**Hand-over note: visit to the provincial plant-protection service**

The service sprays rice and orchards for smallholders. It will tender for six-rotor battery spraying drones to replace knapsack crews. We should plan for 300 a year. Price counts for about half the marks, so this is a middle-priced machine, neither a toy nor a showpiece.

What they need:

- 16 litres of liquid (16 kg), and about 11 minutes of hover with the tank full.
- Full thrust at least twice the take-off weight, for gusts.
- 2 litres a minute at 2 to 3 bar through the 110-015 flat-fan tips they stock, released into the rotors' downwash, with no drip when shut. A tank must be emptied within one flight.
- Two people lift it into a pickup: 25 kg at most with batteries and an empty tank.
- Folded, it goes in a bed 1.1 m wide under a cover 600 mm high. One person folds and unfolds it without tools.
- Ready to fly, it stands on farm tracks 2.7 m wide, blades included. Nothing may hang lower than 60 mm above flat ground, because of stubble.
- It must use the battery packs they own: 44.4 V, 11 Ah, 205 × 92 × 65 mm, 3.05 kg each. Losing one pack or its plug in flight must not bring the machine down.
- Work at up to 40 °C in sun, dust and pesticide, with a hose-down every evening. The central electronics must reach IP65.
- District mechanics change a damaged arm with hand tools and no soldering. The tender asks for spares for ten years.

We remain a small assembler. Our suppliers cover sheet metal, machining, casting, forging, extrusion, tube work and welding, most plastics and rubber processes, composites, printing, coating and circuit boards.

## Design

**What 16 litres costs in thrust**

I start with the masses. The pieces of the dry machine come to 16 kg. Leads and hoses add about 0.9 kg, which I count only in the check at the end. One pack holds 44.4 × 11 = 488 Wh. Even with 3 kg less to lift, that lasts only about six minutes at 80 % discharge. With two packs the hover takes about 4.22 kW, and 977 × 0.8 / 4220 = 0.185 h, or 11.1 minutes. A third would add 3 kg and take the machine past the 25 kg that two people may lift. So the machine weighs 22.1 kg with packs and 38.1 kg at take-off, leads and hoses apart, and each rotor hovers at 38.1 × 9.81 / 6 = 62 N.

The propeller is limited on both sides. With 40 mm between neighbouring discs, 900 mm propellers put the tips 2.78 m apart, which fits the track only if the machine is turned just so. At 770 mm, on arms 60 mm shorter, the hover takes 4.5 kW and the flight drops to 10.4 minutes, a miss. I take 830 mm with 13 inch pitch, on rotors 870 mm from the centre. That is 2.57 m over the tips.

Each propeller needs 2.35 N m at 2100 rpm to hover. The chosen outrunner gives 2.4 N m lasting and 5.5 N m peak, with no gearing. The peak holds each propeller to 139 N, at 3180 rpm. Six rotors at 139 N lift 834 N against 374 N of weight, a ratio of 2.23. Twice the weight takes 4.9 N m, so the peak torque has about 11 % in hand over the need.

**Folding 1.8 m into a pickup**

Rigid arms span 1.8 m over the pods. Arms hinged down at the body would hang at least 700 mm, more than the whole height allowed. So I fold them sideways at mid-arm, all the same way round, by 120°. With the pin 478 mm from the centre, the folded rotor axis comes to 469 mm; with the pin 30 mm farther in, the folded pods would run into the next arms. The blades pivot too, and lie back along their arms. Their outer tips then reach 532 mm from the centre, so everything lies in a circle 1.06 m across.

At full thrust the fold carries 139 N × 0.392 m = 54 N m. An over-centre latch would put that on one hook, which wears loose and leaves the joint open to spray. I use a fork and tongue on a 5 mm coiled pin, inside a fluted M48 × 2 sleeve. Five turns free it, it slides back to 30 mm in all, and it stays captive. It bridges the joint and draws the faces together. The two sockets are 7075, turned and milled. The thread is hard anodised on both sides and greased, because bare aluminium threads gall. Leads and hose pass through a 28 mm way set off from the pin.

The arms are bought 40 × 37 mm carbon tubes. The worst section is the hose slot in the two spray arms. There 139 N × 0.694 m = 96 N m on about 1275 mm³ gives 76 MPa before stress concentration. The slot's ends raise that, so the maker's notched strength must show whether it holds.

**One moulding for structure and enclosure**

Two plates with clamps between them would hold six arms, but the electronics would then need their own sealed box. One PA6-GF30 moulding does both jobs. Its deck is 3 mm thick, and ribs run down to a ring 48 mm below the arm plane that ties the arms together. The distribution board sits in the well above that ring.

Each tube lies in a saddle under a die-cast clamp and passes a turned collar with an O-ring at the wall. If the collar carried nothing, the clamp would see 139 × 812 / 35 = 3.2 kN, or 0.8 kN on each of four M3 screws. Their inserts are headed and set from below, so the screws pull the heads against the plastic. The canopy is 2 mm ASA, vacuum formed, pressing a foam seal on the hub's rim. A hub tool is a lot to carry at 300 a year. It replaces a frame, a box and their joints, but I have not costed the trade.

**Pods that cool themselves**

Speed controllers in the hub would send three phase leads down each arm and heat a sealed box. In the pods, each arm carries two supply leads and one signal lead, and the A380 casting takes the heat through a 1.5 mm pad. The motor screws down on an unbroken rim with sealant.

The turned bell cap has twelve channels that work as a fan. Air enters under the steel yoke, passes the varnished windings and leaves below the rim. The shaft runs in two sealed 6001 bearings, and a circlip under the lower one takes the lift.

Blades are moulded PA6-GF30. Taking 66 g at 194 mm radius, each pulls 0.066 × 0.194 × 333² = 1.4 kN at full speed. So each root turns on a steel bush held at both ends, by a milled hub below and a 3 mm plate above. Whether the moulded root holds that pull, hot and moist, needs a sum and a spin test.

**Liquid and batteries between the skids**

The tank is rotationally moulded HDPE. Blow moulding would need a dearer tool than this volume repays. It hangs from rails welded between the legs of two bent 18 mm aluminium skids. At full thrust, tank, liquid and packs (23.5 kg) load its eight hanger screws with 23.5 × 9.81 × 2.23 / 8 = 64 N each. The inserts are blind, so no screw hole pierces the wetted wall.

The packs lie in a walled bay on top of the tank under one strap, and lift out over its rear rim. They work in parallel, each with its own 150 A fuse and plug. One larger pack would put all 300 A of full thrust through one plug, and its failure would drop the machine.

A bought diaphragm pump of 5 l/min feeds a flow meter, a tee and two hoses inside the opposite spray arms. These end at rods under two rotors, each with a twin nozzle and an anti-drip valve. Four 110-015 tips pass 0.59 l/min each at 3 bar, 2.4 l/min together, and 1.9 at 2 bar.

**Assembly and repair**

Motors, pods and whole arms are built on the bench. The hub gets its inserts, board, lower cover and skids. Then each arm slides through its collar, is clamped and plugged in. Electronics, tank, canopy, rods and propellers follow, and the packs come last. To change an arm, the mechanic pulls both battery plugs, turns the satellite receiver's mast aside, takes off the canopy and the flight controller's plate, unplugs the leads, undoes the clamp's five screws and draws the arm out. Spray arms also have a hose to free from its push-in fitting and its cable tie. Bearings, O-rings, screws and push-in fittings are standard sizes. For blades, motors and boards, ten years of spares means keeping moulds and stock.

**Check against the note**

- 16 litres: about 16.4 to the brim by estimate; to be tested on the first moulding.
- 11 minutes: 10.7 by calculation, a narrow miss. The pieces alone give 11.1, but leads and hoses bring take-off to 39 kg and the hover to 4220 × (39 / 38.1)^1.5 = 4370 W. Drawing the packs down to 83 % discharge would give 977 × 0.83 / 4370 = 0.186 h, or 11.1 minutes, at some cost in their life. Hover takes 2.35 × 39 / 38.1 = 2.41 N m, just over the motor's lasting 2.4. To be tested, and at risk: 0.7 kg must come off, which would mend both.
- Thrust ratio of 2: met by calculation, 2.23, or 834 / (39 × 9.81) = 2.18 with leads and hoses, where the motor's peak torque holds it. The 9 % in hand rests on an unmeasured propeller; a thrust stand must confirm 128 N a rotor.
- 25 kg: met, 23 kg with leads and hoses.
- Folded: met, 2 × 0.532 = 1.06 m across and 527 mm high, without tools. That leaves 18 mm on each side of the 1.1 m bed. Only the hinge pins' friction, about 2 N m, holds the arms folded. In a sideways jolt of 1 g the motor alone takes 0.47 × 9.81 × 0.39 = 1.8 N m, without pod or propeller, so a strap must be added; to be tested on the road.
- 2.7 m track: met, 2 × 0.87 + 0.83 = 2.57 m.
- 60 mm clearance: met, about 75 mm under the lowest hose.
- Spray: 1.9 to 2.4 l/min, with 2 reached at about 2.2 bar, empties the tank in about 7 to 8 minutes. Met by calculation; dripping to be tested.
- Their packs: met, two fit side by side.
- One pack lost: the other must give 99 A, with leads and hoses counted. A gust could blow a 100 A fuse and drop the machine, so both are 150 A, slow. The plugs are rated at 110 A lasting and 200 A peak; the 8 AWG leads shed about 20 W a metre at 99 A. The speed controllers report the step in voltage, and the flight controller then holds the whole draw to 140 A, which gives about 1.3 times the hover's thrust, and lands. That is enough to land, not to carry on; the step, the limit and the leads' warmth are to be tested in a tethered hover.
- IP65 for the hub: to be tested. The motors are open by design; their windings and bearings, and the plastics, have still to be proved against dust, pesticide and the hose-down.
- 40 °C: I estimate a winding rise of 55 to 85 K in hover, since propellers of this size ask for much torque and turn the fan slowly; to be tested. The heat of the sealed hub, the speed controllers and the packs in the sun is yet to be worked out.
- Arm change: met, no soldering.
- Ten years of spares: not costed.
- Price: not costed; tools, parts and the stock of spares must be quoted before we bid.

One weak spot still open is the skids, where welding softens the 6061 beside the rails. A drop test will show whether they need ageing afterwards or a thicker wall. The root clamps and the sleeve's thread are weak spots too, but if one lets go, the machine falls. Load and shaking tests on the arms must show that they hold 1.5 times full thrust, 139 × 1.5 = 209 N at the rotor, and that a hand-tight sleeve does not shake loose. The sleeve also needs a catch against unscrewing, which isn't in the model yet.

These tests, the blades' spin test, the hover with a full tank and the tethered hover on one pack hold up the machine's release.

design.py (build123d, millimetres) builds the pieces and their assembly, and ends with product, the parts list, where each made piece names the folder of its shop programs. Its other words: bodies: what moves as one, the first standing still; joins: how the copies of a body hold; joints: a tree, each at 0 in the pose drawn; stops: copies that meet at the end of a range; cables: drawn only; order: each copy with the way it comes from, and how far; show: about six seconds of the product at work; carries: the load of its use; yearly: how many are made in a year; spec: the ratings, loads, sizes and flows of such a product; drives: what moves each axis; tools: tool points with their payload; balances: it walks, flies, swims or balances. Part 1 of 4:

FILE: design.py
"""Six-rotor spraying drone, 16 litres. The spray arms lie along x, the pump looks toward -y."""

import functools
import math

from build123d import *


# ---- Layout. Heights count from the plane of the arms' axes; an arm's own x runs outward.
ARM_Z = 395  # arm plane above the floor
ROTOR_R = 870
ARM_ANGLES = [60 * k for k in range(6)]
SPRAY_ARMS = (0, 3)
PROP_ANGLES = (81, 78, 82, 82, 84, 85)
TUBE_D, TUBE_BORE = 40, 37
ROOT_R = 58  # inner end of the arm
SPLIT = 0.5  # half the gap between a clamp and its saddle
M3_CLEAR, M4_CLEAR, TAPPING_CLEAR, TAPPING_PILOT = 3.4, 4.5, 3.2, 2.4

# ---- Canopy and hub
PLAN = [(0, 179), (53, 163.5), (115, 127.5), (141, 90), (141, 68), (131, 36)]  # a quarter of the outline
PLAN_ROUND, END_ROUND = 20, 80  # the corners of its sides, and of its nose and tail
SKIRT_Z, SKIRT_DRAFT, SHOULDER_ROUND = -25, 3, 8
CANOPY_WALL = 2
CROWN_SIDE = 150  # half the width of the crown's sections, which the skirt trims
CROWN_ROWS = [  # y, height in the middle, x and z of the crease, x and z of the flank's foot, height at the side
    (-180, 30.5, 72, 18, 85, 16, 28.5), (-150, 41, 75, 31.5, 88, 29, 29), (-120, 50, 76, 44, 89, 38, 30), (-90, 58, 76, 55, 89, 43, 31.5),
    (-60, 64.5, 76, 62, 91, 45.5, 30), (-30, 68.5, 74, 67, 90, 47, 25.5), (0, 71.5, 70, 69.5, 85, 49, 25), (30, 73.5, 66, 71.5, 81, 51, 24.5),
    (60, 73, 62, 71, 76, 52.5, 28.5), (90, 69, 58, 66, 72, 51.5, 29.5), (120, 59.5, 53, 55.5, 66, 45, 25), (150, 45, 48, 38.5, 61, 33.5, 18.5), (180, 25.5, 42, 16.5, 55, 15.5, 12.5)]
NOTCH_R = 25.5
CANOPY_SCREWS, CANOPY_SCREW_Z, CANOPY_HOLE = (-83, 83), -14, 4.5  # y on both sides; the holes are wide, under washers
INLET_X, INLET_Z, INLET_W, INLET_H, POLE_X = 27, -17, 25, 13, 6.5  # battery inlets, with two 8 mm contacts each
INLET_Y, PLUG_NOTCH_Z, PLUG_NOTCH_ROUND = -160, -8.5, 4  # their mating faces, and the canopy's notches

# ---- Hub frame, one moulding under the canopy
HUB_WALL, HUB_GAP, RIB, RIB_DRAFT = 3, 1, 2, 0.55
RIB_CORNER, RIB_ROOT, SADDLE_ROOT = 1.8, 1.2, 1  # the rounds where ribs meet each other, the deck and the saddles
PAD_W, PAD_GAP = 12, 0.2  # the canopy bears only on a pad at each of its screws
DECK_Z = -SPLIT - HUB_WALL  # underside of the deck
RIM_INSET, RIM_Z, GASKET_T, GASKET_W, GASKET_SUNK = 11, 29.5, 6, 4, 1.2  # the upper wall, and its foam seal, which the crown squeezes by a quarter
WELL_R, WELL_Z, WELL_MOUTH = 50, -48, 24  # the well's floor is the ring that ties the six arms together
DEEP_RIB, KEEL_Y, DEEP_R, SHALLOW_R = 3, 11, 85, 110  # the ribs that lead to it: as deep as the well to one radius, and no deeper than the skirt from the other
COLLAR_R, COLLAR_L, COLLAR_D, COLLAR_BORE, COLLAR_FACE = 24, 14, 44, 40.1, 1.3  # the arm's bush in the wall
SEAL_CORD, SEAL_GROOVE, SEAL_GROOVE_W, SEAL_X = 1.5, 42.4, 2, -0.7
RING_RIBS = (72, 106)  # across the arms, at these radii
WAY_W = 18  # cable way at the end of each saddle
POSTS, POST_Z = [(x, y) for x in (-63, 63) for y in (-31, 31)], 27  # for the controller plate
BAY_ANGLES = [a + 30 for a in ARM_ANGLES]
COVER_SCREW_R, COVER_BOSS_D, COVER_R, COVER_T, COVER_SEAL_T, VENT_D = 59.5, 7.9, 55, 3, 1.5, 12
BOARD_T, POWER_BOARD_T, POWER_BOARD_R, POWER_BOARD_Z = 1.6, 2, 46, -18
POWER_BOARD_SCREWS = [(x, y) for x in (-35, 35) for y in (-20, 20)]
ARM_SOCKET_R, MAIN_PADS, PUMP_LEAD_AT, MODULE_LEAD_AT = 16, [(-7, -38.5), (7, -38.5)], (35, -12), (0, 39)
ARM_PIN_R, ARM_PIN_Y, ARM_PIN_BORE, MAIN_PAD_BORE = ARM_SOCKET_R + 3, 3.6, 2.8, 6.8  # XT60 pins; two 8 AWG leads in each main pad
LEAD_WAYS, SERVICE_WAY = [(s * INLET_X + p * POLE_X, -120) for s in (-1, 1) for p in (-1, 1)], (94.5, -41.5)  # grommets through the deck
INLET_EAR, INLET_EAR_Z = 17.5, -14.5
ROOT_BOSS_D, ROOT_BOSS_Z, ROOT_NUT_L, ROOT_NUT_HEAD_D, ROOT_NUT_HEAD = 9, -8, 7, 7, 1.2  # the root clamps' inserts are set from below, so that the screws pull their heads against the bosses
LEG_Y, LEG_BOLT_PITCH, LEG_RIB = 77, 20, 2.6
LEG_INSERT_HOLE, LEG_BOSS_D = 5.6, 11.8  # for M4 heat-set inserts, 6.3 over the knurl
LEG_BOLTS = [s * LEG_Y + d * LEG_BOLT_PITCH / 2 for s in (-1, 1) for d in (-1, 1)]
PLATE_T, TAPE_T = 2, 2
CONTROLLER, POWER_MODULE, RECEIVER = (46, 72, 17), (48, 34, 14), (22, 36, 12)
POWER_MODULE_AT, RECEIVER_AT = (0, 130), (-102, 52)

# ---- Tube clamp, at each root and each pod
CLAMP_L, CLAMP_R, CLAMP_END = 57, 23, 3.6  # its length over the tube, and its end wall
END_ROOM, CAST_ROUND = 1.4, 0.6  # behind the tube; in the hollow corners of die castings
CLAMP_SCREWS = [(x, y) for x in (29, 41) for y in (-26, 26)]  # from the tube's end
EAR_L, EAR_W, EAR_T = 24, 60, 5
CLAMP_GROOVES, CLAMP_GROOVE_R, CLAMP_GROOVE_DEEP = (6, 16, 26), 2, 1.2  # across its crown
LEAD_D, SIGNAL_D, PHASE_D, MAIN_D = 4.5, 2.5, 3.5, 6.5  # 12 AWG with a braid over its silicone, four-core signal, 14 AWG, 8 AWG
BUNG_X, BUNG_T, BUNG_D, BUNG_LEAD, BUNG_SIGNAL = 6, 4, TUBE_BORE + 0.6, (3.2, -11), (0, -6.2)  # seals the tube and holds the leads
BUNG_SLIT = 0.3  # lets it over the finished loom; the tube squeezes it shut
CROSS_X, CROSS_Z = 35, 23.5  # the cross screw

# ---- Fold joint. Its x counts from the pin
FOLD_R, PIN_Y, PIN_D, PIN_L, FOLD_ANGLE = 478, 16, 5, 24, 120
SOCKET_D, SOCKET_BORE, NOSE_D, FOLD_BORE, LIGHT_BORE = 43, 40.1, 45.4, 21, 36
FOLD_WAY, FOLD_WAY_Y, FOLD_WAY_LEAD = 28, -3, 1  # the way for leads and hose lies away from the pin, so that they bend gently
FORK_L, FORK_SEAT, COLLAR_X = 83, -30, -28
THREADED_L, THREADED_SEAT = 68, 18
LOCK_THREAD, LOCK_PITCH, THREAD_FROM, THREAD_TO = 48, 2, 6, 15  # M48 x 2, hard anodised on both sides and greased
THREAD_COAT = 0.08  # each thread is cut this much slack, and the coat takes up 0.06 of it
KNUCKLE, KNUCKLE_ROUND, KNUCKLE_ROOM, TONGUE, FORK_GAP, BUTT_Y = 5.5, 5, 9.5, 12, 12.2, 4
TONGUE_BORE = 5.1  # within 5 H12 once it is anodised; the coiled pin springs out in it
LOCK_RING_X, LOCK_RING_BORE, LOCK_RING_CORD, LOCK_GROOVE_W = -25, 43, 1.5, 2
SLEEVE_D, SLEEVE_FROM, SLEEVE_TO, SLEEVE_BORE, SLEEVE_LIP, FLUTES = 53, -32, 16, 45.6, 43.3, 16
LOCK_TRAVEL, RIVET_D, RIVET_HEAD, RIVET_HOLE = 30, 4, 8.4, 4.1
RIVET_X = (SLEEVE_FROM - LOCK_TRAVEL - RIVET_HEAD / 2, 44)  # the inner one stops the sleeve
HOSE_IN_R, HOSE_OUT_R, SLOT_L, SLOT_W = 190, 736, 28, 11  # slots under the spray arms

# ---- Pod. Its x counts from the rotor's axis
POD_R, POD_Z, POD_WALL, POD_DRAFT, TUBE_END = 45, -24, 2.5, 2, -49
POD_ROUND, TROUGH_END = 4, -45.4
CARRIER_SCREW_R, CARRIER_SCREW_Z, CARRIER_SCREW_ANGLES = 38.5, -8.5, (45, 140, 220, 315)  # uneven, so that the motor fits one way only
CARRIER_PILOT, CARRIER_PILOT_BORE, CARRIER_PILOT_Z = 66.2, 62.4, -2.3  # between the pod's four bosses
ESC_R, ESC_Z, ESC_SCREWS, ESC_NOTCH = 39, -18.5, [(0, -33), (0, 33), (35, 0)], 5.5
PHASE_PADS, ESC_POWER_PADS, ESC_SIGNAL_AT, ESC_LAMP_AT = [(18.6, y) for y in (-13, 0, 13)], [(-29, 5), (-29, -5)], (-29, 12.4), (-31, -14)
ESC_POWER_BORE, PHASE_PAD_BORE = 2.8, 2.8
PHASE_PLUG_Z, PHASE_PLUG_TAIL, PHASE_HOLE_R, PHASE_HOLE_ANGLES = 4.2, -6, 26.5, (200, 180, 160)  # the leads cross the pod, and reach their sockets with the motor tilted open
HEAT_PAD, HEAT_PAD_X, HEAT_SEAT_Z, SOLDER_RELIEF_R = (20, 38, 1.5), 18, ESC_Z - 1.2, 4  # under the bridges, on a raised seat
CABLE_SEAL_D, CABLE_SEAL_Z, DRAIN_AT, DRAIN_D, WEEP_AT = 14, -10, (-14, 28), 2.5, (-47.6, -19.6)
LAMP_X, LAMP_STEM_X, LAMP_STEM, ROD_X, ROD_SCREW_Y = -44, -37.5, 5, -15, 13
FLANGE_Z, TUBE_TOP, STATOR_BORE = 4, 37, 34  # stator carrier
SHAFT_D, BEARING_D, BEARING_W, BEARING_SHOULDER = 12, 28, 8, 25  # 6001 bearings
STATOR_D, STACK, STACK_Z, SLOTS, POLES, AIR_GAP = 81, 20, 10, 36, 42, 0.4
BELL_D, YOKE_BORE, YOKE_Z, YOKE_TOP, SPIGOT = 89, 85.6, 7, 34.5, 4
VENTS, VENT_W, FAN_EYE = 12, 10, 46  # the cap is a fan: air comes in under the yoke, rises through the stator and is flung out under the rim
CAP_UNDER, CAP_RIM, CAP_CROWN, SEAT_D, SEAT_Z = 38.5, 41, 44, 42, 45
SHAFT_HEAD, SHAFT_HEAD_H, SHAFT_END = 16, 3, -4
EXTERNAL_CIRCLIP_T, EXTERNAL_CIRCLIP_GROOVE, EXTERNAL_CIRCLIP_B, EXTERNAL_CIRCLIP_GAP = 1, 11.5, 1.8, 3.3  # DIN 471
EXTERNAL_CIRCLIP_LUG, EXTERNAL_CIRCLIP_WIDE, EXTERNAL_CIRCLIP_HOLE = 3.3, 3.4, 1.7
CLIP_GROOVE, CLIP_GROOVE_W, CLIP_TOP = EXTERNAL_CIRCLIP_GROOVE, 1.1, -SPLIT - 0.05
PROP_SCREW_R = 15.5  # four M4 on a 31 circle

# ---- Tank
TANK_WALL, TANK_ROUND, NOSE_ROUND, NOSE_BLEND, RECESS_ROUND = 3, 45, 22, 20, 6
TANK_TOP, TANK_WAIST, TANK_KEEL = -102, -210, -292
TANK_END = [(26, TANK_KEEL), (104, -283), (181, -226), (137, TANK_TOP)]  # half the section, before it is rounded
TANK_SIDE = [(-182, -296), (-182, -142), (-72, TANK_TOP), (120, TANK_TOP), (184, -146), (184, -228), (70, -296)]
TANK_PLAN = [(136, -190), (190, -130), (190, 136), (136, 196)]
NOSE_TOP, NOSE_TIP_ROUND = -104, 56
NOSE_SIDE = [(70, NOSE_TOP), (324, NOSE_TOP), (324, -140), (150, -250), (70, -250)]
NOSE_PLAN = [(104, 20), (58, 319)]
FILLER_Y, FILLER_BORE, NECK_THREAD, NECK_PITCH = 256, 62, 70, 4
BAY_W, BAY_L, BAY_Y, BAY_Z, BAY_CORNER, BAY_EDGE = 200, 222, -29, -146, 14, 10  # its walls hold the packs on all four sides
GROOVE_X, GROOVE_W, GROOVE_L, GROOVE_DEEP = 70, 26, 186, 5  # in the bay's floor
DRAIN = [(24, -220), (24, -176), (40, -128), (8, -104), (8, BAY_Y + GROOVE_L / 2)]  # half of the middle groove, which widens and runs out through the rear rim
HANGER_Y, HANGER_SCREW_X, HANGER_SCREW_Y = 80, 158, 12
POCKET_X, POCKET_R, LEDGE_Z, LEDGE_ROUND = 148, 38, -209, 3  # round scoops, which fade out up the leaning wall
CHANNEL_W, CHANNEL_Y, CHANNEL_ROUND, CHANNEL_EDGE = 86, -176, 30, 12  # a shallow flat for the pump
NUT_D, NUT_L, NUT_HEAD, NUT_HEAD_D = 8, 9, 1, 9  # headed blind M4 inserts
NUT_POCKET = NUT_L + 1.5  # they are set hot into blind pockets after moulding, with room for the melt under them; the wetted wall stays whole
NUT_CLEAR = 5.5  # holes for the screws that go into them: the moulding moves the pockets by up to 1.5
SPARE_NUT_Y = -150  # an empty one at the back of the bay
STRAP_Y, STRAP_W, LOOP_PITCH, LOOP_LEAN_OUT, LOOP_BAR = -10, 25, 52, 38, 5  # the loops lean out on the shoulders' round
WALL_LEAN = math.degrees(math.atan2(TANK_END[2][0] - TANK_END[3][0], TANK_END[3][1] - TANK_END[2][1]))
LOOP_X = TANK_END[3][0] + TANK_ROUND * (math.sin(math.radians(LOOP_LEAN_OUT)) - math.tan(math.radians(45 - WALL_LEAN / 2)))
LOOP_Z = TANK_TOP - TANK_ROUND * (1 - math.cos(math.radians(LOOP_LEAN_OUT)))
OUTLET_Y, OUTLET_D = -60, 16
PACK, PACK_X = (92, 205, 65), 47

# ---- Pump and nozzles
BRACKET_T, BRACKET_SCREWS = 4, [(x, z) for x in (-38, 38) for z in (-193, -224)]
BRACKET_Y = CHANNEL_Y - NUT_HEAD - BRACKET_T  # its outer face
FOOT_T, FOOT_SCREWS = 4, [(-29, -209), (29, -209), (-22, -264), (22, -264)]  # pump, then meter
PUMP_Y, PUMP_TOP, PUMP_PORT_Z, METER_Y, METER_PORT_Z = -212, -184, -240, -205, -276
ROD_D, ROD_BORE, ROD_TOP, ROD_L = 12, 9, -72, 120
ROD_GROOVE, ROD_GROOVE_W, ROD_GROOVE_Z = 11.2, 2, 16  # for the collet of the nozzle body
MOUNT_D, MOUNT_L, MOUNT_FLANGE, MOUNT_FLANGE_T, BARB_Z = 18, 62, 35, 4, -65
NOZZLE_TIP_Y, NOZZLE_TIP_Z = 26, -76  # from the rod's end
MAST_X, MAST_D, MAST_L, MAST_FOOT, MAST_CLAMP_W = 147, 4, 92, 26, 12

# ---- Leg socket and tank hanger
LEG_SOCKET = (26, 36, 32)
LEG_SOCKET_BORE, LEG_SLIT, SADDLE_R, HANGER_W, HANGER_TEE, HANGER_T, HANGER_TOP = 18.1, 3, 8.1, 16, 12, 4, 11
SPACER_D, SPACER_L = 6, 14  # in the rail, round each hanger bolt

# ---- Skids
LEG_D, LEG_WALL, LEG_BEND = 18, 1.5, 50
SKID_X, SKID_Y, SKID_Z = 274, 272, LEG_D / 2 - ARM_Z  # corners of the tube's centre line
STUB_X, STUB_Y, STUB_Z, STUB_END = 107, 134, -45, 56
RAIL_D, RAIL_Z = 16, -215
LOOP_H = math.hypot(SKID_X - STUB_X, STUB_Z - SKID_Z)
LOOP_LEAN = math.degrees(math.atan2(SKID_X - STUB_X, STUB_Z - SKID_Z))
LEG_SLOPE = math.degrees(math.atan2(LOOP_H, SKID_Y - STUB_Y))
RAIL_SHARE = (RAIL_Z - SKID_Z) / (STUB_Z - SKID_Z)
RAIL_X, RAIL_Y = SKID_X + (STUB_X - SKID_X) * RAIL_SHARE, SKID_Y + (STUB_Y - SKID_Y) * RAIL_SHARE

# ---- Propeller, 830 across with 13 inch pitch: 6.4 kgf and 2.35 N m at 2100 rpm, 14.2 kgf and 5.5 N m at 3180 rpm
PIVOT_R, ROOT_D, ROOT_T, PIVOT_BORE, BLADE_Z = 40, 21, 8, 8.2, 62.5
ROOT_L = 8  # from the pivot to the middle of the root's outer round
BLADE_ROWS = [  # radius, leading edge, trailing edge, thickness, angle, rise, camber
    (46, 7.5, -7.5, 7, 0, 0, 0), (62, 12, -11, 6.2, 6, 0, 0.6), (92, 21, -28, 4.7, 19, 0, 2.5), (151, 26, -42, 4, 19, 0.3, 3.9), (221, 21.5, -37.5, 3.7, 13, 1.5, 3.6),
    (296, 15.5, -29, 3.2, 10.3, 3.3, 2.7), (361, 11.5, -21.5, 2.4, 8.6, 5.2, 1.9), (401, 7, -16, 1.8, 8, 6.3, 1.4), (415, 1, -12, 1.3, 8, 6.5, 0.6)]
AEROFOIL = [(0, 0, 0), (0.03, 1.15, 0.1), (0.35, 1.5, 1.6), (0.72, 0.6, 1.1), (1, 0, 0)]  # control points, as shares of chord, thickness and camber
BLADE_EDGE, BLADE_SKIN, CORE_D, RING_CORE_D = 0.9, 2.8, 2.8, 2.2
ROOT_CORES, ROOT_CORE_R = [(7.5, -7), (7.5, 7), (12, -5)], 7.3  # cored from below
SHANK_CORE_X = 12  # the shank's grooves start inside the root, so that the ribs beside them run unbroken through the neck
SHANK_CORES = [((SHANK_CORE_X, 5), (52, 13)), ((SHANK_CORE_X, 0), (62, 6))]  # a solid shank is too thick to mould
FULL_THRUST = 139  # newtons, of one rotor
BLADE_FOLD, WASHER_T, HUB_FLANGE_T, TOP_PLATE_T, RIDGE_W, PILOT_D = 125, 0.5, 5, 3, 12, 7
BUSH_D, BUSH_BORE, BUSH_SUNK, PIVOT_BOSS_D = 8, 5.1, 5, 10  # each blade turns on a bush that its screw clamps between hub and plate
SPRING_SEAT, SPRING_DEEP, ROOT_PLAY = 12.5, 1.5, 0.1  # a wave spring under the root presses it up on the plate, as its lift does
STOP_REACH = (ROOT_L * math.cos(math.radians(180 - BLADE_FOLD))  # from a pivot to the centre of the ridge's end, which stops the thick root
              + math.sqrt(((ROOT_D + RIDGE_W) / 2) ** 2 - (ROOT_L * math.sin(math.radians(BLADE_FOLD))) ** 2))
HUB_BAR = (ROOT_D, 18, 13)  # across its ends, its middle and its waists
BAR_TOP = BLADE_Z - ROOT_T / 2 - WASHER_T - ROOT_PLAY
TOP_PLATE_Z = BLADE_Z + ROOT_T / 2 + WASHER_T
RIDGE_TOP = TOP_PLATE_Z - 0.2

UP, DOWN = (Align.CENTER, Align.CENTER, Align.MIN), (Align.CENTER, Align.CENTER, Align.MAX)


def polar(radius, angle):
    return radius * math.cos(math.radians(angle)), radius * math.sin(math.radians(angle))


def both_sides(half):
    """A closed outline from its half at x >= 0."""
    return half + [(-x, y) for x, y in reversed(half) if x]


def four_quarters(quarter):
    return both_sides(quarter + [(x, -y) for x, y in reversed(quarter) if y])


def outline(points, inset=0.0, radius=0.0):
    """A polygon, with round corners if a radius is given, moved inward by inset."""
    turning = sum(a[0] * b[1] - a[1] * b[0] for a, b in zip(points, points[1:] + points[:1]))
    with BuildSketch() as shape:
        Polygon(*(points if turning > 0 else points[::-1]), align=None)
        if radius:
            fillet(shape.vertices(), radius)
        if inset:
            offset(amount=-inset, kind=Kind.INTERSECTION)
    return shape.sketch


@functools.cache
def plan(inset):
    """The canopy's outline, moved in by inset."""
    with BuildSketch() as shape:
        add(outline(four_quarters(PLAN)))
        fillet([v for v in shape.vertices() if abs(v.X) < PLAN[1][0] + 1], END_ROUND)
        fillet([v for v in shape.vertices() if abs(v.X) > PLAN[2][0] - 1], PLAN_ROUND)
        if inset:
            offset(amount=-inset, kind=Kind.INTERSECTION)
    return shape.sketch


def plan_prism(inset, z0, z1, draft):
    """The canopy's outline, moved in by inset at z0, and drawn to z1 with draft."""
    return extrude(Pos(0, 0, z0) * plan(inset), abs(z1 - z0), dir=(0, 0, z1 - z0), taper=draft, mode=Mode.PRIVATE)


def wall_r(angle):
    """Where an arm leaves the canopy's outline."""
    (x, y), a = PLAN[-1 if angle % 180 == 0 else 2], math.radians(60 if angle % 180 else 0)
    return x * math.cos(a) + y * math.sin(a)


# ---------------------------------------------------------------- canopy
def crown_points(row):
    """The control points of one section: the spine's shallow arch, and on each side a flank and a deck."""
    y, top, crease_x, crease_z, foot_x, foot_z, side_z = row
    crease, foot, side = Vector(crease_x, y, crease_z), Vector(foot_x, y, foot_z), Vector(CROWN_SIDE, y, side_z)
    arch = [Vector(crease_x * k, y, top + (crease_z - top) * k**2) for k in (0.15, 0.45, 0.7, 0.92)]
    half = arch + [crease + (foot - crease) * k for k in (0, 0.3, 0.7)] + [foot + (side - foot) * k for k in (0, 0.15, 0.5, 1)]
    return [Vector(-p.X, p.Y, p.Z) for p in half[::-1]] + half


def crown(inset):
    """All that lies under the canopy's top, or under a skin that runs inset below it."""
    def span(points, k):
        return points[min(k + 1, len(points) - 1)] - points[max(k - 1, 0)]

    net, sections, floor = [crown_points(row) for row in CROWN_ROWS], [], SKIRT_Z - 15
    for i, row in enumerate(net):
        normals = [span(row, j).cross(span([other[j] for other in net], i)).normalized() for j in range(len(row))]
        points, spans = [p - Vector(0, 0, inset / normal.Z) for p, normal in zip(row, normals)], len(row) - 3
        with BuildLine(mode=Mode.PRIVATE) as section:
            BSpline(points, [0, 0, 0, *range(spans + 1), spans, spans, spans], 3)
            Polyline(points[-1], (CROWN_SIDE, row[0].Y, floor), (-CROWN_SIDE, row[0].Y, floor), points[0])
        sections.append(section.wire())
    return Solid.make_loft(sections)


@functools.cache
def canopy_form(inset, foot=SKIRT_Z):
    """The canopy as a solid: its outside at inset 0, its inside at the wall's thickness."""
    top = crown(inset)
    with BuildPart() as form:
        add(plan_prism(inset - (SKIRT_Z - foot) * math.tan(math.radians(SKIRT_DRAFT)), foot, 80, SKIRT_DRAFT))
        add(top, mode=Mode.INTERSECT)
        fillet(form.faces().sort_by(Axis.Z)[-1].edges(), SHOULDER_ROUND - inset)
    return form.part


def make_canopy():
    with BuildPart() as canopy:
        add(canopy_form(0))
        add(canopy_form(CANOPY_WALL, SKIRT_Z - 2), mode=Mode.SUBTRACT)
        for angle in ARM_ANGLES:  # arches over the arms
            with BuildSketch(Plane.YZ.rotated((0, 0, angle)).offset(wall_r(angle) - 14)):
                Circle(NOTCH_R)
                Rectangle(2 * NOTCH_R, 40, align=(Align.CENTER, Align.MAX))
            extrude(amount=24, mode=Mode.SUBTRACT)
        with BuildSketch(Plane.XZ.offset(-INLET_Y)):  # notches for the battery plugs
            with Locations((-INLET_X, PLUG_NOTCH_Z), (INLET_X, PLUG_NOTCH_Z)):
                RectangleRounded(INLET_W + 4, 30, PLUG_NOTCH_ROUND, align=(Align.CENTER, Align.MAX))
        extrude(amount=30, mode=Mode.SUBTRACT)
        with Locations(*[(0, y, CANOPY_SCREW_Z) for y in CANOPY_SCREWS]):
            Cylinder(CANOPY_HOLE / 2, 300, rotation=(0, 90, 0), mode=Mode.SUBTRACT)
    return canopy.part


# ---------------------------------------------------------------- tank
def pillow(views, radius, grow):
    """The solid that these outlines share, its edges rounded by radius and its faces moved out by grow. views: plane, points, and the radius of their corners."""
    with BuildPart() as block:
        for k, (plane, points, corner) in enumerate(views):
            extrude(plane * outline(points, radius, corner), 400, both=True, mode=Mode.INTERSECT if k else Mode.ADD)
        offset(amount=radius + grow, kind=Kind.ARC)
    return block.part


def hollow_out(centre, size, radius, grow):
    """A round-edged recess."""
    with BuildPart() as recess:
        with Locations(centre):
            Box(*(v + 2 * grow for v in size))
        fillet(recess.edges(), radius + grow)
    return recess.part


def sunk(shape, floor, radius, grow):
    """A recess that is open above, and round at its floor."""
    with BuildPart() as recess:
        extrude(Pos(0, 0, floor - grow) * shape, TANK_TOP + 20 - floor, dir=(0, 0, 1))
        fillet(recess.edges().group_by(Axis.Z)[0], radius + grow)
    return recess.part


@functools.cache
def tank_form(inset):
    """The tank as a solid: its outside at inset 0, the room for the liquid at the wall's thickness."""
    body = pillow([(Plane.XZ, both_sides(TANK_END), 0), (Plane.YZ, TANK_SIDE, 0), (Plane.XY, both_sides(TANK_PLAN), 0)], TANK_ROUND, -inset)
    nose = pillow([(Plane.YZ, NOSE_SIDE, 0), (Plane.XY, both_sides(NOSE_PLAN), NOSE_TIP_ROUND)], NOSE_ROUND, -inset)
    with BuildSketch() as tray:
        RectangleRounded(BAY_W + 2 * inset, BAY_L + 2 * inset, BAY_CORNER + inset)
    with BuildSketch() as ledge:
        Circle(POCKET_R + inset)
    bay = Pos(0, BAY_Y) * sunk(tray.sketch, BAY_Z, RECESS_ROUND, inset)
    grooves = [hollow_out((x, BAY_Y, BAY_Z - GROOVE_DEEP + 15), (GROOVE_W, GROOVE_L, 30), RECESS_ROUND, inset) for x in (-GROOVE_X, GROOVE_X)]
    drain = sunk(outline(both_sides(DRAIN), -inset, RECESS_ROUND + 1), BAY_Z - GROOVE_DEEP, RECESS_ROUND, inset)
    scoop = sunk(ledge.sketch, LEDGE_Z, LEDGE_ROUND, inset)
    pockets = [Rot(0, 0, angle) * Pos(POCKET_X + POCKET_R, y) * scoop for angle in (0, 180) for y in (-HANGER_Y, HANGER_Y)]
    channel = hollow_out((0, CHANNEL_Y - 60, TANK_WAIST), (CHANNEL_W + 2 * CHANNEL_ROUND, 120, 320), CHANNEL_ROUND, inset)
    with BuildPart() as form:
        add(body)
        add(nose)
        fillet(form.edges(Select.NEW), NOSE_BLEND + inset)
        for recess, edge in ((channel, CHANNEL_EDGE), (pockets, RECESS_ROUND), (bay, BAY_EDGE), (grooves, RECESS_ROUND), (drain, RECESS_ROUND)):
            add(recess, mode=Mode.SUBTRACT)
            fillet(form.edges(Select.NEW), edge - inset)
    return form.part


def upright(at, z_dir, x_dir=None):
    """The place of a screw or insert: its seat, and the way its head looks."""
    return Location(Plane(at, x_dir=x_dir, z_dir=z_dir))


LEDGE_SEATS = [Pos(s * HANGER_SCREW_X, y + d, LEDGE_Z) for s in (1, -1) for y in (-HANGER_Y, HANGER_Y) for d in (-HANGER_SCREW_Y, HANGER_SCREW_Y)]
BRACKET_SEATS = [upright((x, CHANNEL_Y, z), (0, -1, 0)) for x, z in BRACKET_SCREWS]
STRAP_LOOPS = [Pos(s * LOOP_X, STRAP_Y, LOOP_Z) * Rot(0, s * LOOP_LEAN_OUT, 0) for s in (1, -1)]
LOOP_SEATS = [place * Pos(0, d * LOOP_PITCH / 2, 0) for place in STRAP_LOOPS for d in (-1, 1)]
TANK_SEATS = LEDGE_SEATS + BRACKET_SEATS + LOOP_SEATS + [Pos(0, SPARE_NUT_Y, BAY_Z - GROOVE_DEEP)]


def make_tank():
    with BuildPart() as boss:  # the wall round an insert's pocket
        with Locations((0, 0, -TANK_WALL / 2)):
            Cylinder(NUT_D / 2 + TANK_WALL, NUT_POCKET + TANK_WALL / 2, align=DOWN)
        fillet(boss.edges().group_by(Axis.Z)[0], TANK_WALL)
    with BuildPart() as tank:
        add(tank_form(0))
        add(tank_form(TANK_WALL), mode=Mode.SUBTRACT)
        with Locations(*TANK_SEATS):
            add(boss.part)
        with Locations((0, FILLER_Y, NOSE_TOP)):
            Cylinder(FILLER_BORE / 2, 4 * TANK_WALL, mode=Mode.SUBTRACT)
        with Locations((0, OUTLET_Y, TANK_KEEL)):
            Cylinder(OUTLET_D / 2, 4 * TANK_WALL, mode=Mode.SUBTRACT)
        with Locations(*TANK_SEATS):
            Cylinder(NUT_D / 2, NUT_POCKET, align=DOWN, mode=Mode.SUBTRACT)
    return tank.part


# ---------------------------------------------------------------- skids
def make_skid_loop():
    """Flat in XY: the skid along y at x = 0, the legs rising along x to the two stubs."""
    half = [(0, SKID_Y), (LOOP_H, STUB_Y), (LOOP_H, STUB_END)]
    with BuildPart() as loop:
        with BuildLine() as path:
            FilletPolyline(*[(x, -y) for x, y in reversed(half)], *half, radius=LEG_BEND)
        with BuildSketch(Plane((LOOP_H, -STUB_END, 0), z_dir=(0, -1, 0))):
            Circle(LEG_D / 2)
            Circle(LEG_D / 2 - LEG_WALL, mode=Mode.SUBTRACT)
        sweep(path=path.wire())
        with Locations(*[(LOOP_H, y, 0) for y in LEG_BOLTS]):  # upright once the loop leans
            Cylinder(M4_CLEAR / 2, 2 * LEG_D, rotation=(0, 90 + LOOP_LEAN, 0), mode=Mode.SUBTRACT)
    return loop.part


def make_tank_rail():
    with BuildPart() as rail:
        with BuildSketch(Plane.XZ):
            Circle(RAIL_D / 2)
            Circle(RAIL_D / 2 - LEG_WALL, mode=Mode.SUBTRACT)
        extrude(amount=RAIL_Y, both=True)
        for side in (-1, 1):  # coped to the legs
            with Locations(Pos(0, side * RAIL_Y, 0) * Rot(0, 0, side * (LEG_SLOPE - 90))):
                Cylinder(LEG_D / 2, 60, rotation=(0, 90, 0), mode=Mode.SUBTRACT)
        with Locations((0, -HANGER_Y, 0), (0, HANGER_Y, 0)):
            Cylinder(M4_CLEAR / 2, RAIL_D, rotation=(0, 90 + LOOP_LEAN, 0), align=UP, mode=Mode.SUBTRACT)
            Cylinder(SPACER_D / 2 + 0.1, RAIL_D, rotation=(0, 90 + LOOP_LEAN, 0), align=DOWN, mode=Mode.SUBTRACT)
    return rail.part


# ---------------------------------------------------------------- blades
def blade_section(row, hand):
    r, lead, trail, thick, angle, rise, camber = row
    back, face = [], []
    for share, full, bow in AEROFOIL:
        y = lead + (trail - lead) * share
        middle, half = rise + y * math.tan(math.radians(angle)) + camber * bow, (BLADE_EDGE + (thick - BLADE_EDGE) * full) / 2
        back.append((r - PIVOT_R, hand * y, middle + half))
        face.insert(0, (r - PIVOT_R, hand * y, middle - half))
    return Wire([Edge.make_bezier(*back), Edge.make_line(back[-1], face[0]), Edge.make_bezier(*face), Edge.make_line(face[-1], back[0])])


def blade_loft(hand):
    return Solid.make_loft([blade_section(row, hand) for row in BLADE_ROWS])


@functools.cache
def make_blade(hand):
    """Hand 1 turns counter-clockwise from above. The origin is the pivot."""
    with BuildPart() as blade:
        with BuildSketch():
            with Locations((ROOT_L / 2, 0)):
                SlotCenterToCenter(ROOT_L, ROOT_D)
        extrude(amount=ROOT_T / 2, both=True, taper=2)
        add(blade_loft(hand))
        ring = [polar(ROOT_CORE_R, 45 * k + 22.5) for k in range(8)]
        for places, d in ((ring, RING_CORE_D), (ROOT_CORES, CORE_D)):
            add(pins([(x, hand * y) for x, y in places], d / 2, -ROOT_T / 2 - 1, ROOT_T / 2 - BLADE_SKIN), mode=Mode.SUBTRACT)
        for start, end in SHANK_CORES:
            with BuildSketch(Plane.XY.offset(-12), mode=Mode.PRIVATE) as slot:
                SlotArc(Edge.make_line((start[0], hand * start[1]), (end[0], hand * end[1])), CORE_D + 0.4)
            add(extrude(slot.sketch, 24, taper=1, mode=Mode.PRIVATE) & Pos(0, 0, -BLADE_SKIN) * blade_loft(hand), mode=Mode.SUBTRACT)
        Hole(PIVOT_BORE / 2)
    return blade.part


def turned(points):
    """The half section of a round piece about z, from (radius, z) points."""
    return Plane.XZ * outline(points)


def dog_bone(end_d, middle_d, waist):
    with BuildSketch() as bone:
        Rectangle(2 * PIVOT_R, waist)
        Circle(middle_d / 2)
        with GridLocations(2 * PIVOT_R, 1, 2, 1):
            Circle(end_d / 2)
        fillet([v for v in bone.vertices() if abs(abs(v.Y) - waist / 2) < 0.01], 6)
    return bone.sketch


def make_propeller_hub():
    with BuildPart() as hub:
        with Locations((0, 0, SEAT_Z)):
            Cylinder(SEAT_D / 2, HUB_FLANGE_T, align=UP)
            with GridLocations(2 * PIVOT_R, 1, 2, 1):
                Cylinder(PIVOT_BOSS_D / 2, HUB_FLANGE_T, align=UP)
        extrude(Pos(0, 0, BAR_TOP) * dog_bone(*HUB_BAR), SEAT_Z + HUB_FLANGE_T - BAR_TOP)
        with BuildSketch(Plane.XY.offset(BAR_TOP)):
            SlotCenterToCenter(2 * (PIVOT_R - STOP_REACH), RIDGE_W)
        extrude(amount=RIDGE_TOP - BAR_TOP)
        with Locations((0, 0, BAR_TOP)):
            Cylinder(PILOT_D / 2 - 0.1, TOP_PLATE_Z + TOP_PLATE_T - BAR_TOP, align=UP)
            with GridLocations(2 * PIVOT_R, 1, 2, 1):
                CounterBoreHole(5 / 2, BUSH_D / 2, BUSH_SUNK, 20)  # M5, and the seat of the bush
                Cylinder(SPRING_SEAT / 2, SPRING_DEEP, align=DOWN, mode=Mode.SUBTRACT)
        with Locations((0, 0, SEAT_Z)):
            Cylinder(SHAFT_HEAD / 2 + 0.05, SHAFT_HEAD_H + 0.5, align=UP, mode=Mode.SUBTRACT)  # centres on the shaft's head
            with PolarLocations(PROP_SCREW_R, 4, 45):
                Cylinder(M4_CLEAR / 2, HUB_FLANGE_T, align=UP, mode=Mode.SUBTRACT)
    return hub.part


def make_propeller_plate():
    with BuildPart() as plate:
        with BuildSketch():
            add(dog_bone(ROOT_D + 1, ROOT_D + 1, 15))
            Circle(PILOT_D / 2 + 0.1, mode=Mode.SUBTRACT)
            with GridLocations(2 * PIVOT_R, 1, 2, 1):
                Circle(BUSH_BORE / 2, mode=Mode.SUBTRACT)
            with GridLocations(PIVOT_R, 1, 2, 1):
                SlotOverall(20, 6, mode=Mode.SUBTRACT)
        extrude(amount=TOP_PLATE_T)
    return plate.part


BUSH_R, BUSH_L = BUSH_D / 2 - 0.02, TOP_PLATE_Z - BAR_TOP + BUSH_SUNK


def make_pivot_bush():
    with BuildPart() as bush:
        Cylinder(BUSH_R, BUSH_L, align=UP)
        chamfer(bush.edges().group_by(Axis.Z)[0], 0.3)
        Hole(BUSH_BORE / 2)
    return bush.part


# ---------------------------------------------------------------- motor, in the pod's coordinates
BEARING_SEAT = BEARING_D + 0.03  # for retaining compound, which holds when the carrier is hot
CARRIER_SCREWS = [polar(CARRIER_SCREW_R, angle) for angle in CARRIER_SCREW_ANGLES]
PHASE_HOLES = [polar(PHASE_HOLE_R, angle) for angle in PHASE_HOLE_ANGLES]
CARRIER_OUTSIDE = [(STATOR_BORE / 2 - 0.52, TUBE_TOP), (STATOR_BORE / 2 - 0.02, TUBE_TOP - 0.5), (STATOR_BORE / 2 - 0.02, STACK_Z), (STATOR_BORE / 2 + 2, STACK_Z), (STATOR_BORE / 2 + 2, FLANGE_Z),
                   (BELL_D / 2 - 1, FLANGE_Z), (BELL_D / 2, FLANGE_Z - 1)]
CARRIER_FOOT = [(CARRIER_PILOT / 2 - 0.5, CARRIER_PILOT_Z), (CARRIER_PILOT / 2, CARRIER_PILOT_Z + 0.5), (CARRIER_PILOT / 2, -SPLIT), (BELL_D / 2, -SPLIT)]
UPPER_SEAT = [(BEARING_D / 2 + 0.5, TUBE_TOP), (BEARING_SEAT / 2, TUBE_TOP - 0.5), (BEARING_SEAT / 2, TUBE_TOP - BEARING_W), (BEARING_SHOULDER / 2, TUBE_TOP - BEARING_W)]
LOWER_SEAT = [(CARRIER_PILOT_BORE / 2, CARRIER_PILOT_Z), (CARRIER_PILOT_BORE / 2, -SPLIT), (BEARING_D / 2 + 0.5, -SPLIT), (BEARING_SEAT / 2, 0.5 - SPLIT), (BEARING_SEAT / 2, BEARING_W - SPLIT),
              (BEARING_SHOULDER / 2, BEARING_W - SPLIT)]
PHASE_HOLE, CAP_BORE, SPIGOT_D, SPIGOT_BORE = 6, 12.5, YOKE_BORE + 0.08, 80  # the spigot is pressed into the yoke, and tightens as it warms
SHAFT_SEAT, SHAFT_SEAT_Z = CAP_BORE + 0.04, CAP_UNDER + 0.2  # the press seat, which the bearing seats pass freely


def make_stator_carrier():
    with BuildPart() as carrier:
        revolve(turned(CARRIER_OUTSIDE + CARRIER_FOOT[::-1] + LOWER_SEAT + UPPER_SEAT[::-1]), Axis.Z)
        with Locations((0, 0, FLANGE_Z)):
            with Locations(*CARRIER_SCREWS):
                Hole(3 / 2, 10)
            with Locations(*PHASE_HOLES):
                Hole(PHASE_HOLE / 2, 10)
    return carrier.part


def make_bell_cap():
    foot = YOKE_TOP - SPIGOT
    with BuildPart() as cap:
        revolve(turned([(CAP_BORE / 2, CAP_UNDER), (FAN_EYE / 2, CAP_UNDER), (FAN_EYE / 2, YOKE_TOP), (SPIGOT_BORE / 2, YOKE_TOP), (SPIGOT_BORE / 2, foot),
                        (SPIGOT_D / 2 - 0.4, foot), (SPIGOT_D / 2, foot + 0.4), (SPIGOT_D / 2, YOKE_TOP), (BELL_D / 2, YOKE_TOP),
                        (BELL_D / 2, CAP_RIM - 0.8), (BELL_D / 2 - 0.8, CAP_RIM), (SEAT_D / 2 + 1, CAP_CROWN), (SEAT_D / 2, SEAT_Z), (CAP_BORE / 2 + 0.4, SEAT_Z), (CAP_BORE / 2, SEAT_Z - 0.4)]), Axis.Z)
        with Locations((0, 0, SEAT_Z)):
            with PolarLocations(PROP_SCREW_R, 4, 45):
                Hole(4 / 2, 10)
        with BuildSketch(Plane.XY.offset(CAP_UNDER)):  # the fan's channels
            with PolarLocations(PROP_SCREW_R + 4, VENTS):
                Rectangle(BELL_D / 2, VENT_W, align=(Align.MIN, Align.CENTER))
        extrude(amount=foot - CAP_UNDER, mode=Mode.SUBTRACT)
    return cap.part


def make_yoke_ring():
    with BuildPart() as ring:
        with Locations((0, 0, YOKE_Z)):
            Cylinder(BELL_D / 2, YOKE_TOP - YOKE_Z, align=UP)
        Hole(YOKE_BORE / 2)
        chamfer(ring.edges().group_by(Axis.Z)[0].filter_by(GeomType.CIRCLE).sort_by(SortBy.RADIUS)[-1], 0.5)
    return ring.part


def make_rotor_shaft():
    with BuildPart() as shaft:
        with Locations((0, 0, SEAT_Z)):
            Cylinder(SHAFT_HEAD / 2, SHAFT_HEAD_H, align=UP)
            Cylinder(SHAFT_D / 2, SEAT_Z - SHAFT_END, align=DOWN)
        chamfer(shaft.edges().group_by(Axis.Z)[0] + shaft.edges().group_by(Axis.Z)[-1], 0.5)
        revolve(turned([(0, SHAFT_SEAT_Z), (SHAFT_D / 2, SHAFT_SEAT_Z), (SHAFT_SEAT / 2, SHAFT_SEAT_Z + 0.8), (SHAFT_SEAT / 2, SEAT_Z), (0, SEAT_Z)]), Axis.Z)
        revolve(turned([(CLIP_GROOVE / 2, CLIP_TOP), (SHAFT_D, CLIP_TOP), (SHAFT_D, CLIP_TOP - CLIP_GROOVE_W), (CLIP_GROOVE / 2, CLIP_TOP - CLIP_GROOVE_W)]), Axis.Z, mode=Mode.SUBTRACT)
    return shaft.part


# ---------------------------------------------------------------- clamp and pod base
def barrel(radius, x0, x1):
    """A cylinder along x."""
    return Solid.make_cylinder(radius, x1 - x0, Plane.YZ.offset(x0))


def drafted(x0, x1, width, z0, z1, draft, radius=0.0):
    """A block along x that narrows from z0 toward z1."""
    plan = outline([(x0, -width / 2), (x1, -width / 2), (x1, width / 2), (x0, width / 2)], radius=radius)
    return extrude(Pos(0, 0, z0) * plan, abs(z1 - z0), dir=(0, 0, z1 - z0), taper=draft, mode=Mode.PRIVATE)


def pin(radius, z0, z1, draft):
    """A round boss or core pin that narrows from z0 toward z1."""
    high, foot = abs(z1 - z0), Plane((0, 0, z0), z_dir=(0, 0, z1 - z0))
    return Solid.make_cone(radius, radius - high * math.tan(math.radians(draft)), high, foot) if draft else Solid.make_cylinder(radius, high, foot)


def pins(places, radius, z0, z1, draft=1):
    return [Pos(x, y, 0) * pin(radius, z0, z1, draft) for x, y in places]


def make_tube_clamp(drilled=True):
    """The tube ends at x = 0 and leaves along +x."""
    with BuildPart() as clamp:
        add(barrel(CLAMP_R, -CLAMP_END - 1, CLAMP_L + 1) & drafted(-CLAMP_END, CLAMP_L, 70, SPLIT, 30, 1.5))
        add(drafted(CROSS_X - EAR_L / 2, CROSS_X + EAR_L / 2, EAR_W, SPLIT, SPLIT + EAR_T, 3, 4))
        fillet([e for e in clamp.edges(Select.NEW) if e.center().Z > SPLIT + 1], CAST_ROUND)
        with Locations((CROSS_X, 0, 0)):
            add(pin(5, CROSS_Z - 2.5, CROSS_Z, 15))
        with Locations(*[(x, 0, CLAMP_R + CLAMP_GROOVE_R - CLAMP_GROOVE_DEEP) for x in CLAMP_GROOVES]):
            Cylinder(CLAMP_GROOVE_R, 2 * CLAMP_R, rotation=(90, 0, 0), mode=Mode.SUBTRACT)
        add(barrel(TUBE_D / 2, -2, CLAMP_L + 2) & drafted(-END_ROOM, 80, 70, 0, 30, 2), mode=Mode.SUBTRACT)
        fillet([e for e in clamp.edges().filter_by(GeomType.ELLIPSE) if abs(e.center().X) < END_ROOM], CAST_ROUND)
        if drilled:
            with Locations(*[(x, y, SPLIT) for x, y in CLAMP_SCREWS]):
                Cylinder(M3_CLEAR / 2, EAR_T, align=UP, mode=Mode.SUBTRACT)
            with Locations((CROSS_X, 0, CROSS_Z)):
                Hole(3 / 2, 8)
    return clamp.part


POD_EARS = [(TUBE_END - x, y) for x, y in CLAMP_SCREWS]
ROD_SCREWS = [(ROD_X, -ROD_SCREW_Y), (ROD_X, ROD_SCREW_Y)]
POD_EAR_T = 6


def make_pod_base(drilled=True):
    """Its rim is unbroken, and takes the stator carrier on flange sealant."""
    floor, mouth = POD_Z + POD_WALL, TUBE_END - CLAMP_L
    with BuildPart() as room:  # for the speed controller
        add(pin(POD_R - POD_WALL, -SPLIT, floor, POD_DRAFT))
        add(pins(CARRIER_SCREWS, 6, floor, -SPLIT, POD_DRAFT), mode=Mode.SUBTRACT)
        fillet([e for e in room.edges(Select.NEW) if e.bounding_box().size.Z > 10], 1.5)
        fillet(room.faces().sort_by(Axis.Z)[0].edges(), 1.2)
    with BuildPart() as trough:  # for the tube
        add(barrel(TUBE_D / 2, mouth - 2, TROUGH_END + 1) & drafted(mouth - 20, TROUGH_END, 70, 0, -30, 1))
        fillet([e for e in trough.edges() if e.center().X > TUBE_END and e.center().Z < -1], CAST_ROUND)
    with BuildPart() as base:
        add(pin(POD_R, -SPLIT, POD_Z, POD_DRAFT))
        fillet(base.edges().group_by(Axis.Z)[0], POD_ROUND)
        add(barrel(CLAMP_R, mouth - 1, -30) & drafted(mouth, -20, 70, -SPLIT, -30, 1.5))
        add(drafted(LAMP_X - 14, -30, WAY_W + 7, -SPLIT, POD_Z, POD_DRAFT, 5))  # neck, with the lamp's seat
        add(drafted(TUBE_END - CROSS_X - EAR_L / 2, TUBE_END - CROSS_X + EAR_L / 2, EAR_W, -SPLIT, -SPLIT - POD_EAR_T, 3, 4))
        fillet([e for e in base.edges(Select.NEW) if e.center().Z < -SPLIT - 1], CAST_ROUND)
        add(room.part, mode=Mode.SUBTRACT)
        add(trough.part, mode=Mode.SUBTRACT)
        add(pins(ESC_SCREWS, 4.2, floor, ESC_Z, 5) + pins(ROD_SCREWS, 4.2, floor, ESC_Z - 0.8, 5))
        add(drafted(HEAT_PAD_X - HEAT_PAD[0] / 2 - 1, HEAT_PAD_X + HEAT_PAD[0] / 2 + 1, HEAT_PAD[1] + 2, floor, HEAT_SEAT_Z, 15, 3))
        inside = base.faces().filter_by(Plane.XY).filter_by_position(Axis.Z, floor - 0.01, floor + 0.01)[0]
        fillet([e for wire in inside.inner_wires() for e in wire.edges()], CAST_ROUND)
        add(pins(PHASE_PADS, SOLDER_RELIEF_R, HEAT_SEAT_Z, floor, 30), mode=Mode.SUBTRACT)  # 3 mm of room under the phase sockets' solder joints
        add(pins(CARRIER_SCREWS, 3.6, POD_Z, CARRIER_SCREW_Z, 2), mode=Mode.SUBTRACT)
        if drilled:
            with Locations(*CARRIER_SCREWS):
                Hole(M3_CLEAR / 2)
            with Locations(*ESC_SCREWS, *ROD_SCREWS, *POD_EARS):
                Hole(3 / 2)
            with Locations((LAMP_STEM_X, 0)):
                Hole(LAMP_STEM / 2)
            with Locations(DRAIN_AT):  # for condensate, clear of the rod mount and the lamp
                Hole(DRAIN_D / 2)
            add(Pos(0, 0, CABLE_SEAL_Z) * barrel(CABLE_SEAL_D / 2, TUBE_END, -ESC_R), mode=Mode.SUBTRACT)
            with Locations((WEEP_AT[0], 0, WEEP_AT[1])):  # drains the room behind the tube
                Cylinder(DRAIN_D / 2, 2 * CLAMP_R, rotation=(90, 0, 0), mode=Mode.SUBTRACT)
    return base.part


def make_speed_controller():
    with BuildPart() as board:
        with BuildSketch() as shape:
            Circle(ESC_R)
            with Locations(*CARRIER_SCREWS):
                Circle(7, mode=Mode.SUBTRACT)
            with Locations((-ESC_R, 0)):
                Circle(ESC_NOTCH, mode=Mode.SUBTRACT)  # the lamp's lead comes up here
            with Locations(*ESC_SCREWS):
                Circle(3.2 / 2, mode=Mode.SUBTRACT)
            with Locations(*ESC_POWER_PADS):
                Circle(ESC_POWER_BORE / 2, mode=Mode.SUBTRACT)
            with Locations(*PHASE_PADS):
                Circle(PHASE_PAD_BORE / 2, mode=Mode.SUBTRACT)
        extrude(amount=BOARD_T)
    return board.part


# ---------------------------------------------------------------- fold joint: z runs along the arm from the pin, y toward the pin
FORK_PROFILE = [(SOCKET_BORE / 2 + 0.5, -FORK_L), (SOCKET_D / 2 - 0.4, -FORK_L), (SOCKET_D / 2, 0.4 - FORK_L), (SOCKET_D / 2, COLLAR_X), (NOSE_D / 2, COLLAR_X),
                (NOSE_D / 2, LOCK_RING_X - LOCK_GROOVE_W / 2), (LOCK_RING_BORE / 2, LOCK_RING_X - LOCK_GROOVE_W / 2), (LOCK_RING_BORE / 2, LOCK_RING_X + LOCK_GROOVE_W / 2), (NOSE_D / 2, LOCK_RING_X + LOCK_GROOVE_W / 2),
                (NOSE_D / 2, KNUCKLE), (FOLD_BORE / 2, KNUCKLE), (FOLD_BORE / 2, -12.5), (LIGHT_BORE / 2, -16), (LIGHT_BORE / 2, FORK_SEAT), (SOCKET_BORE / 2, FORK_SEAT), (SOCKET_BORE / 2, 0.5 - FORK_L)]

THREADED_PROFILE = [(FOLD_BORE / 2, -KNUCKLE), (NOSE_D / 2, -KNUCKLE), (NOSE_D / 2, THREAD_FROM), (LOCK_THREAD / 2, THREAD_FROM + 1.3), (LOCK_THREAD / 2, THREAD_TO), (SOCKET_D / 2, THREAD_TO + 2.5),
                    (SOCKET_D / 2, THREADED_L - 0.4), (SOCKET_D / 2 - 0.4, THREADED_L), (SOCKET_BORE / 2 + 0.5, THREADED_L), (SOCKET_BORE / 2, THREADED_L - 0.5), (SOCKET_BORE / 2, THREADED_SEAT),
                    (LIGHT_BORE / 2, THREADED_SEAT), (LIGHT_BORE / 2, 16), (FOLD_BORE / 2, 12.5)]
FORK_FLAT, THREADED_FLAT = 13, 17  # length of the flats that meet when the arm is folded


def make_fold_half(profile, way, lugs, flat, rivet_z, pin_bore):
    """way: 1 if the knuckle looks along +z. lugs: (middle, width) of each, along the pin."""
    with BuildPart() as half:
        revolve(turned(profile), Axis.Z)
        with BuildSketch():
            Rectangle(60, 60)
            with Locations(*[(x, PIN_Y) for x, _ in lugs]):
                Rectangle(lugs[0][1], 2 * KNUCKLE, mode=Mode.SUBTRACT)
        extrude(amount=way * 10, mode=Mode.SUBTRACT)  # down to the butting face
        with BuildSketch():
            Rectangle(60, 60)
            with Locations((0, BUTT_Y)):
                Rectangle(60, 60, align=(Align.CENTER, Align.MAX), mode=Mode.SUBTRACT)
            with Locations(*[(x, PIN_Y) for x, _ in lugs]):
                Rectangle(lugs[0][1], 2 * KNUCKLE, mode=Mode.SUBTRACT)
        extrude(amount=-way * KNUCKLE_ROOM, mode=Mode.SUBTRACT)  # room for the other half's knuckle
        with Locations((0, PIN_Y + KNUCKLE + 5, 0)):
            Box(60, 10, 2 * flat, mode=Mode.SUBTRACT)
        with BuildSketch(Plane.YZ):  # the lugs are round, so that no corner sweeps the leads
            with Locations((PIN_Y, way * (KNUCKLE + 0.2))):
                Rectangle(2 * KNUCKLE + 2, 2 * KNUCKLE)
            with Locations((PIN_Y, 0)):
                RectangleRounded(2 * KNUCKLE, 2 * KNUCKLE, KNUCKLE_ROUND, mode=Mode.SUBTRACT)
        extrude(amount=PIN_L, both=True, mode=Mode.SUBTRACT)
        with Locations((0, FOLD_WAY_Y, 0)):
            Cylinder(FOLD_WAY / 2, 2 * THREADED_SEAT, mode=Mode.SUBTRACT)
        chamfer([e for e in half.edges().filter_by(GeomType.CIRCLE) if abs(e.radius - FOLD_WAY / 2) < 0.01 and abs(e.center().Z) < 0.01], FOLD_WAY_LEAD)
        with Locations((0, PIN_Y, 0)):
            Cylinder(pin_bore / 2, 60, rotation=(0, 90, 0), mode=Mode.SUBTRACT)
        with Locations((-SOCKET_D / 2, 0, rivet_z)):
            Cylinder(RIVET_HOLE / 2, 10, rotation=(0, 90, 0), mode=Mode.SUBTRACT)
    return half.part


def make_fork_socket():
    return make_fold_half(FORK_PROFILE, 1, [(s * (PIN_L + FORK_GAP) / 4, (PIN_L - FORK_GAP) / 2) for s in (-1, 1)], FORK_FLAT, RIVET_X[0], PIN_D)


def make_threaded_socket():
    return make_fold_half(THREADED_PROFILE, -1, [(0, TONGUE)], THREADED_FLAT, RIVET_X[1], TONGUE_BORE)


SLEEVE_THREAD_FROM, FLUTE_D, FLUTE_DEEP = THREAD_FROM, 10, 0.8  # the thread stops short of the O-ring when the sleeve is right back
SLEEVE_RELIEF = [(LOCK_THREAD / 2 + 0.2, SLEEVE_THREAD_FROM), (LOCK_THREAD / 2 + 0.2, 3), (SLEEVE_BORE / 2, -1)]  # ends in a 19 degree lead-in for the O-ring


def make_lock_sleeve():
    with BuildPart() as sleeve:
        revolve(turned([(SLEEVE_LIP / 2, SLEEVE_FROM), (SLEEVE_D / 2 - 2.5, SLEEVE_FROM), (SLEEVE_D / 2, SLEEVE_FROM + 4), (SLEEVE_D / 2, SLEEVE_TO - 1.2), (SLEEVE_D / 2 - 1.2, SLEEVE_TO), (LOCK_THREAD / 2, SLEEVE_TO),
                        (LOCK_THREAD / 2, SLEEVE_THREAD_FROM), *SLEEVE_RELIEF, (SLEEVE_BORE / 2, COLLAR_X), (SLEEVE_LIP / 2, COLLAR_X)]), Axis.Z)
        with PolarLocations((SLEEVE_D + FLUTE_D) / 2 - FLUTE_DEEP, FLUTES):
            Cylinder(FLUTE_D / 2, 80, mode=Mode.SUBTRACT)
    return sleeve.part


# ---------------------------------------------------------------- hub
def arm_places():
    return [Rot(0, 0, angle) for angle in ARM_ANGLES]


HUB_INSET = CANOPY_WALL + HUB_GAP
ROOT_SCREWS = [(ROOT_R + x, y) for x, y in CLAMP_SCREWS]
ROOT_BOSSES = [tuple((place * Pos(x, y, 0)).position)[:2] for place in arm_places() for x, y in ROOT_SCREWS]
LEG_BOSSES = [(x, y) for x in (-STUB_X, STUB_X) for y in LEG_BOLTS]
INLET_SCREWS = [(s * INLET_X + d * INLET_EAR, INLET_Y + 10) for s in (-1, 1) for d in (-1, 1)]
COVER_SCREWS = [polar(COVER_SCREW_R, angle) for angle in BAY_ANGLES]
LEAD_WAY_D, SERVICE_WAY_D = 10, 14
SERVICE_CABLES = [(-3, 0, 4), (1.6, -3.8, SIGNAL_D), (4, 0, SIGNAL_D), (1.6, 3.8, SIGNAL_D)]  # pump supply, throttle, flow meter, satellite receiver
CANOPY_FACE, INSERT_D, INSERT_DEEP = PLAN[3][0] - (CANOPY_SCREW_Z - SKIRT_Z) * math.tan(math.radians(SKIRT_DRAFT)), 4, 7
CANOPY_SEATS = [upright((s * CANOPY_FACE, y, CANOPY_SCREW_Z), (s, 0, 0)) for s in (1, -1) for y in CANOPY_SCREWS]


def drill_hole(d, depth):
    """Down from z = 0, with the drill's point."""
    return make_round([(0, 0), (d / 2, 0), (d / 2, -depth), (0, -depth - d / 2 / math.tan(math.radians(59)))])


def inlet_notches():
    return [Pos(x, 0, 0) * Rot(0, 0, -90) * drafted(-INLET_Y - 2, 190, INLET_W + 4, SKIRT_Z - 1, INLET_Z + INLET_H / 2 + 1, 3) for x in (-INLET_X, INLET_X)]


def saddle(angle):
    """The hub's wall round an arm, which swells round the collar's seat."""
    seat, step = COLLAR_D / 2 + 2.5, wall_r(angle) - COLLAR_L - 4
    with BuildPart() as wall:
        with BuildSketch() as section:
            add(outline([(0, 0), (200, 0), (200, seat), (step, seat), (step - 3, CLAMP_R), (0, CLAMP_R)]))
            fillet([v for v in section.vertices() if 0 < v.X < 200], 3)
        revolve(axis=Axis.X)
    return Rot(0, 0, angle) * wall.part


def rib_plan(slim):
    """The spaces between the ribs under the deck, at a depth where the draft has taken slim off each rib."""
    legs = [(x, y) for x in (-STUB_X, STUB_X) for y in (-LEG_Y, LEG_Y)]
    with BuildSketch() as spaces:
        add(plan(HUB_INSET + HUB_WALL + slim / 2))
        Circle(WELL_R + HUB_WALL - slim / 2, mode=Mode.SUBTRACT)
        for r, thick in zip(RING_RIBS, (DEEP_RIB, RIB)):
            with PolarLocations(r, 6):
                Rectangle(thick - slim, 2 * r * math.tan(math.radians(30)) + 1, mode=Mode.SUBTRACT)
        with PolarLocations(RING_RIBS[1] / 2, 6):
            with GridLocations(1, KEEL_Y, 1, 3):  # three keels under each saddle
                Rectangle(RING_RIBS[1], DEEP_RIB - slim / 2, mode=Mode.SUBTRACT)
        with PolarLocations(100, 6, BAY_ANGLES[0]):
            Rectangle(200, DEEP_RIB - slim, mode=Mode.SUBTRACT)
        with Locations(*[(x, y + math.copysign(40, y)) for x, y in legs]):
            Rectangle(RIB - slim, 80, mode=Mode.SUBTRACT)
        with Locations(*legs):  # a box of ribs takes each leg's twist
            Rectangle(LEG_SOCKET[0] - slim, LEG_BOLT_PITCH + LEG_RIB - slim, mode=Mode.SUBTRACT)
            Rectangle(LEG_SOCKET[0] - 2 * LEG_RIB + slim, LEG_BOLT_PITCH - LEG_RIB + slim)
        for places, d in ((LEG_BOSSES, LEG_BOSS_D), (COVER_SCREWS, COVER_BOSS_D)):
            with Locations(*places):
                Circle((d - slim) / 2, mode=Mode.SUBTRACT)
    return [face for face in spaces.faces() if face.area > 30]
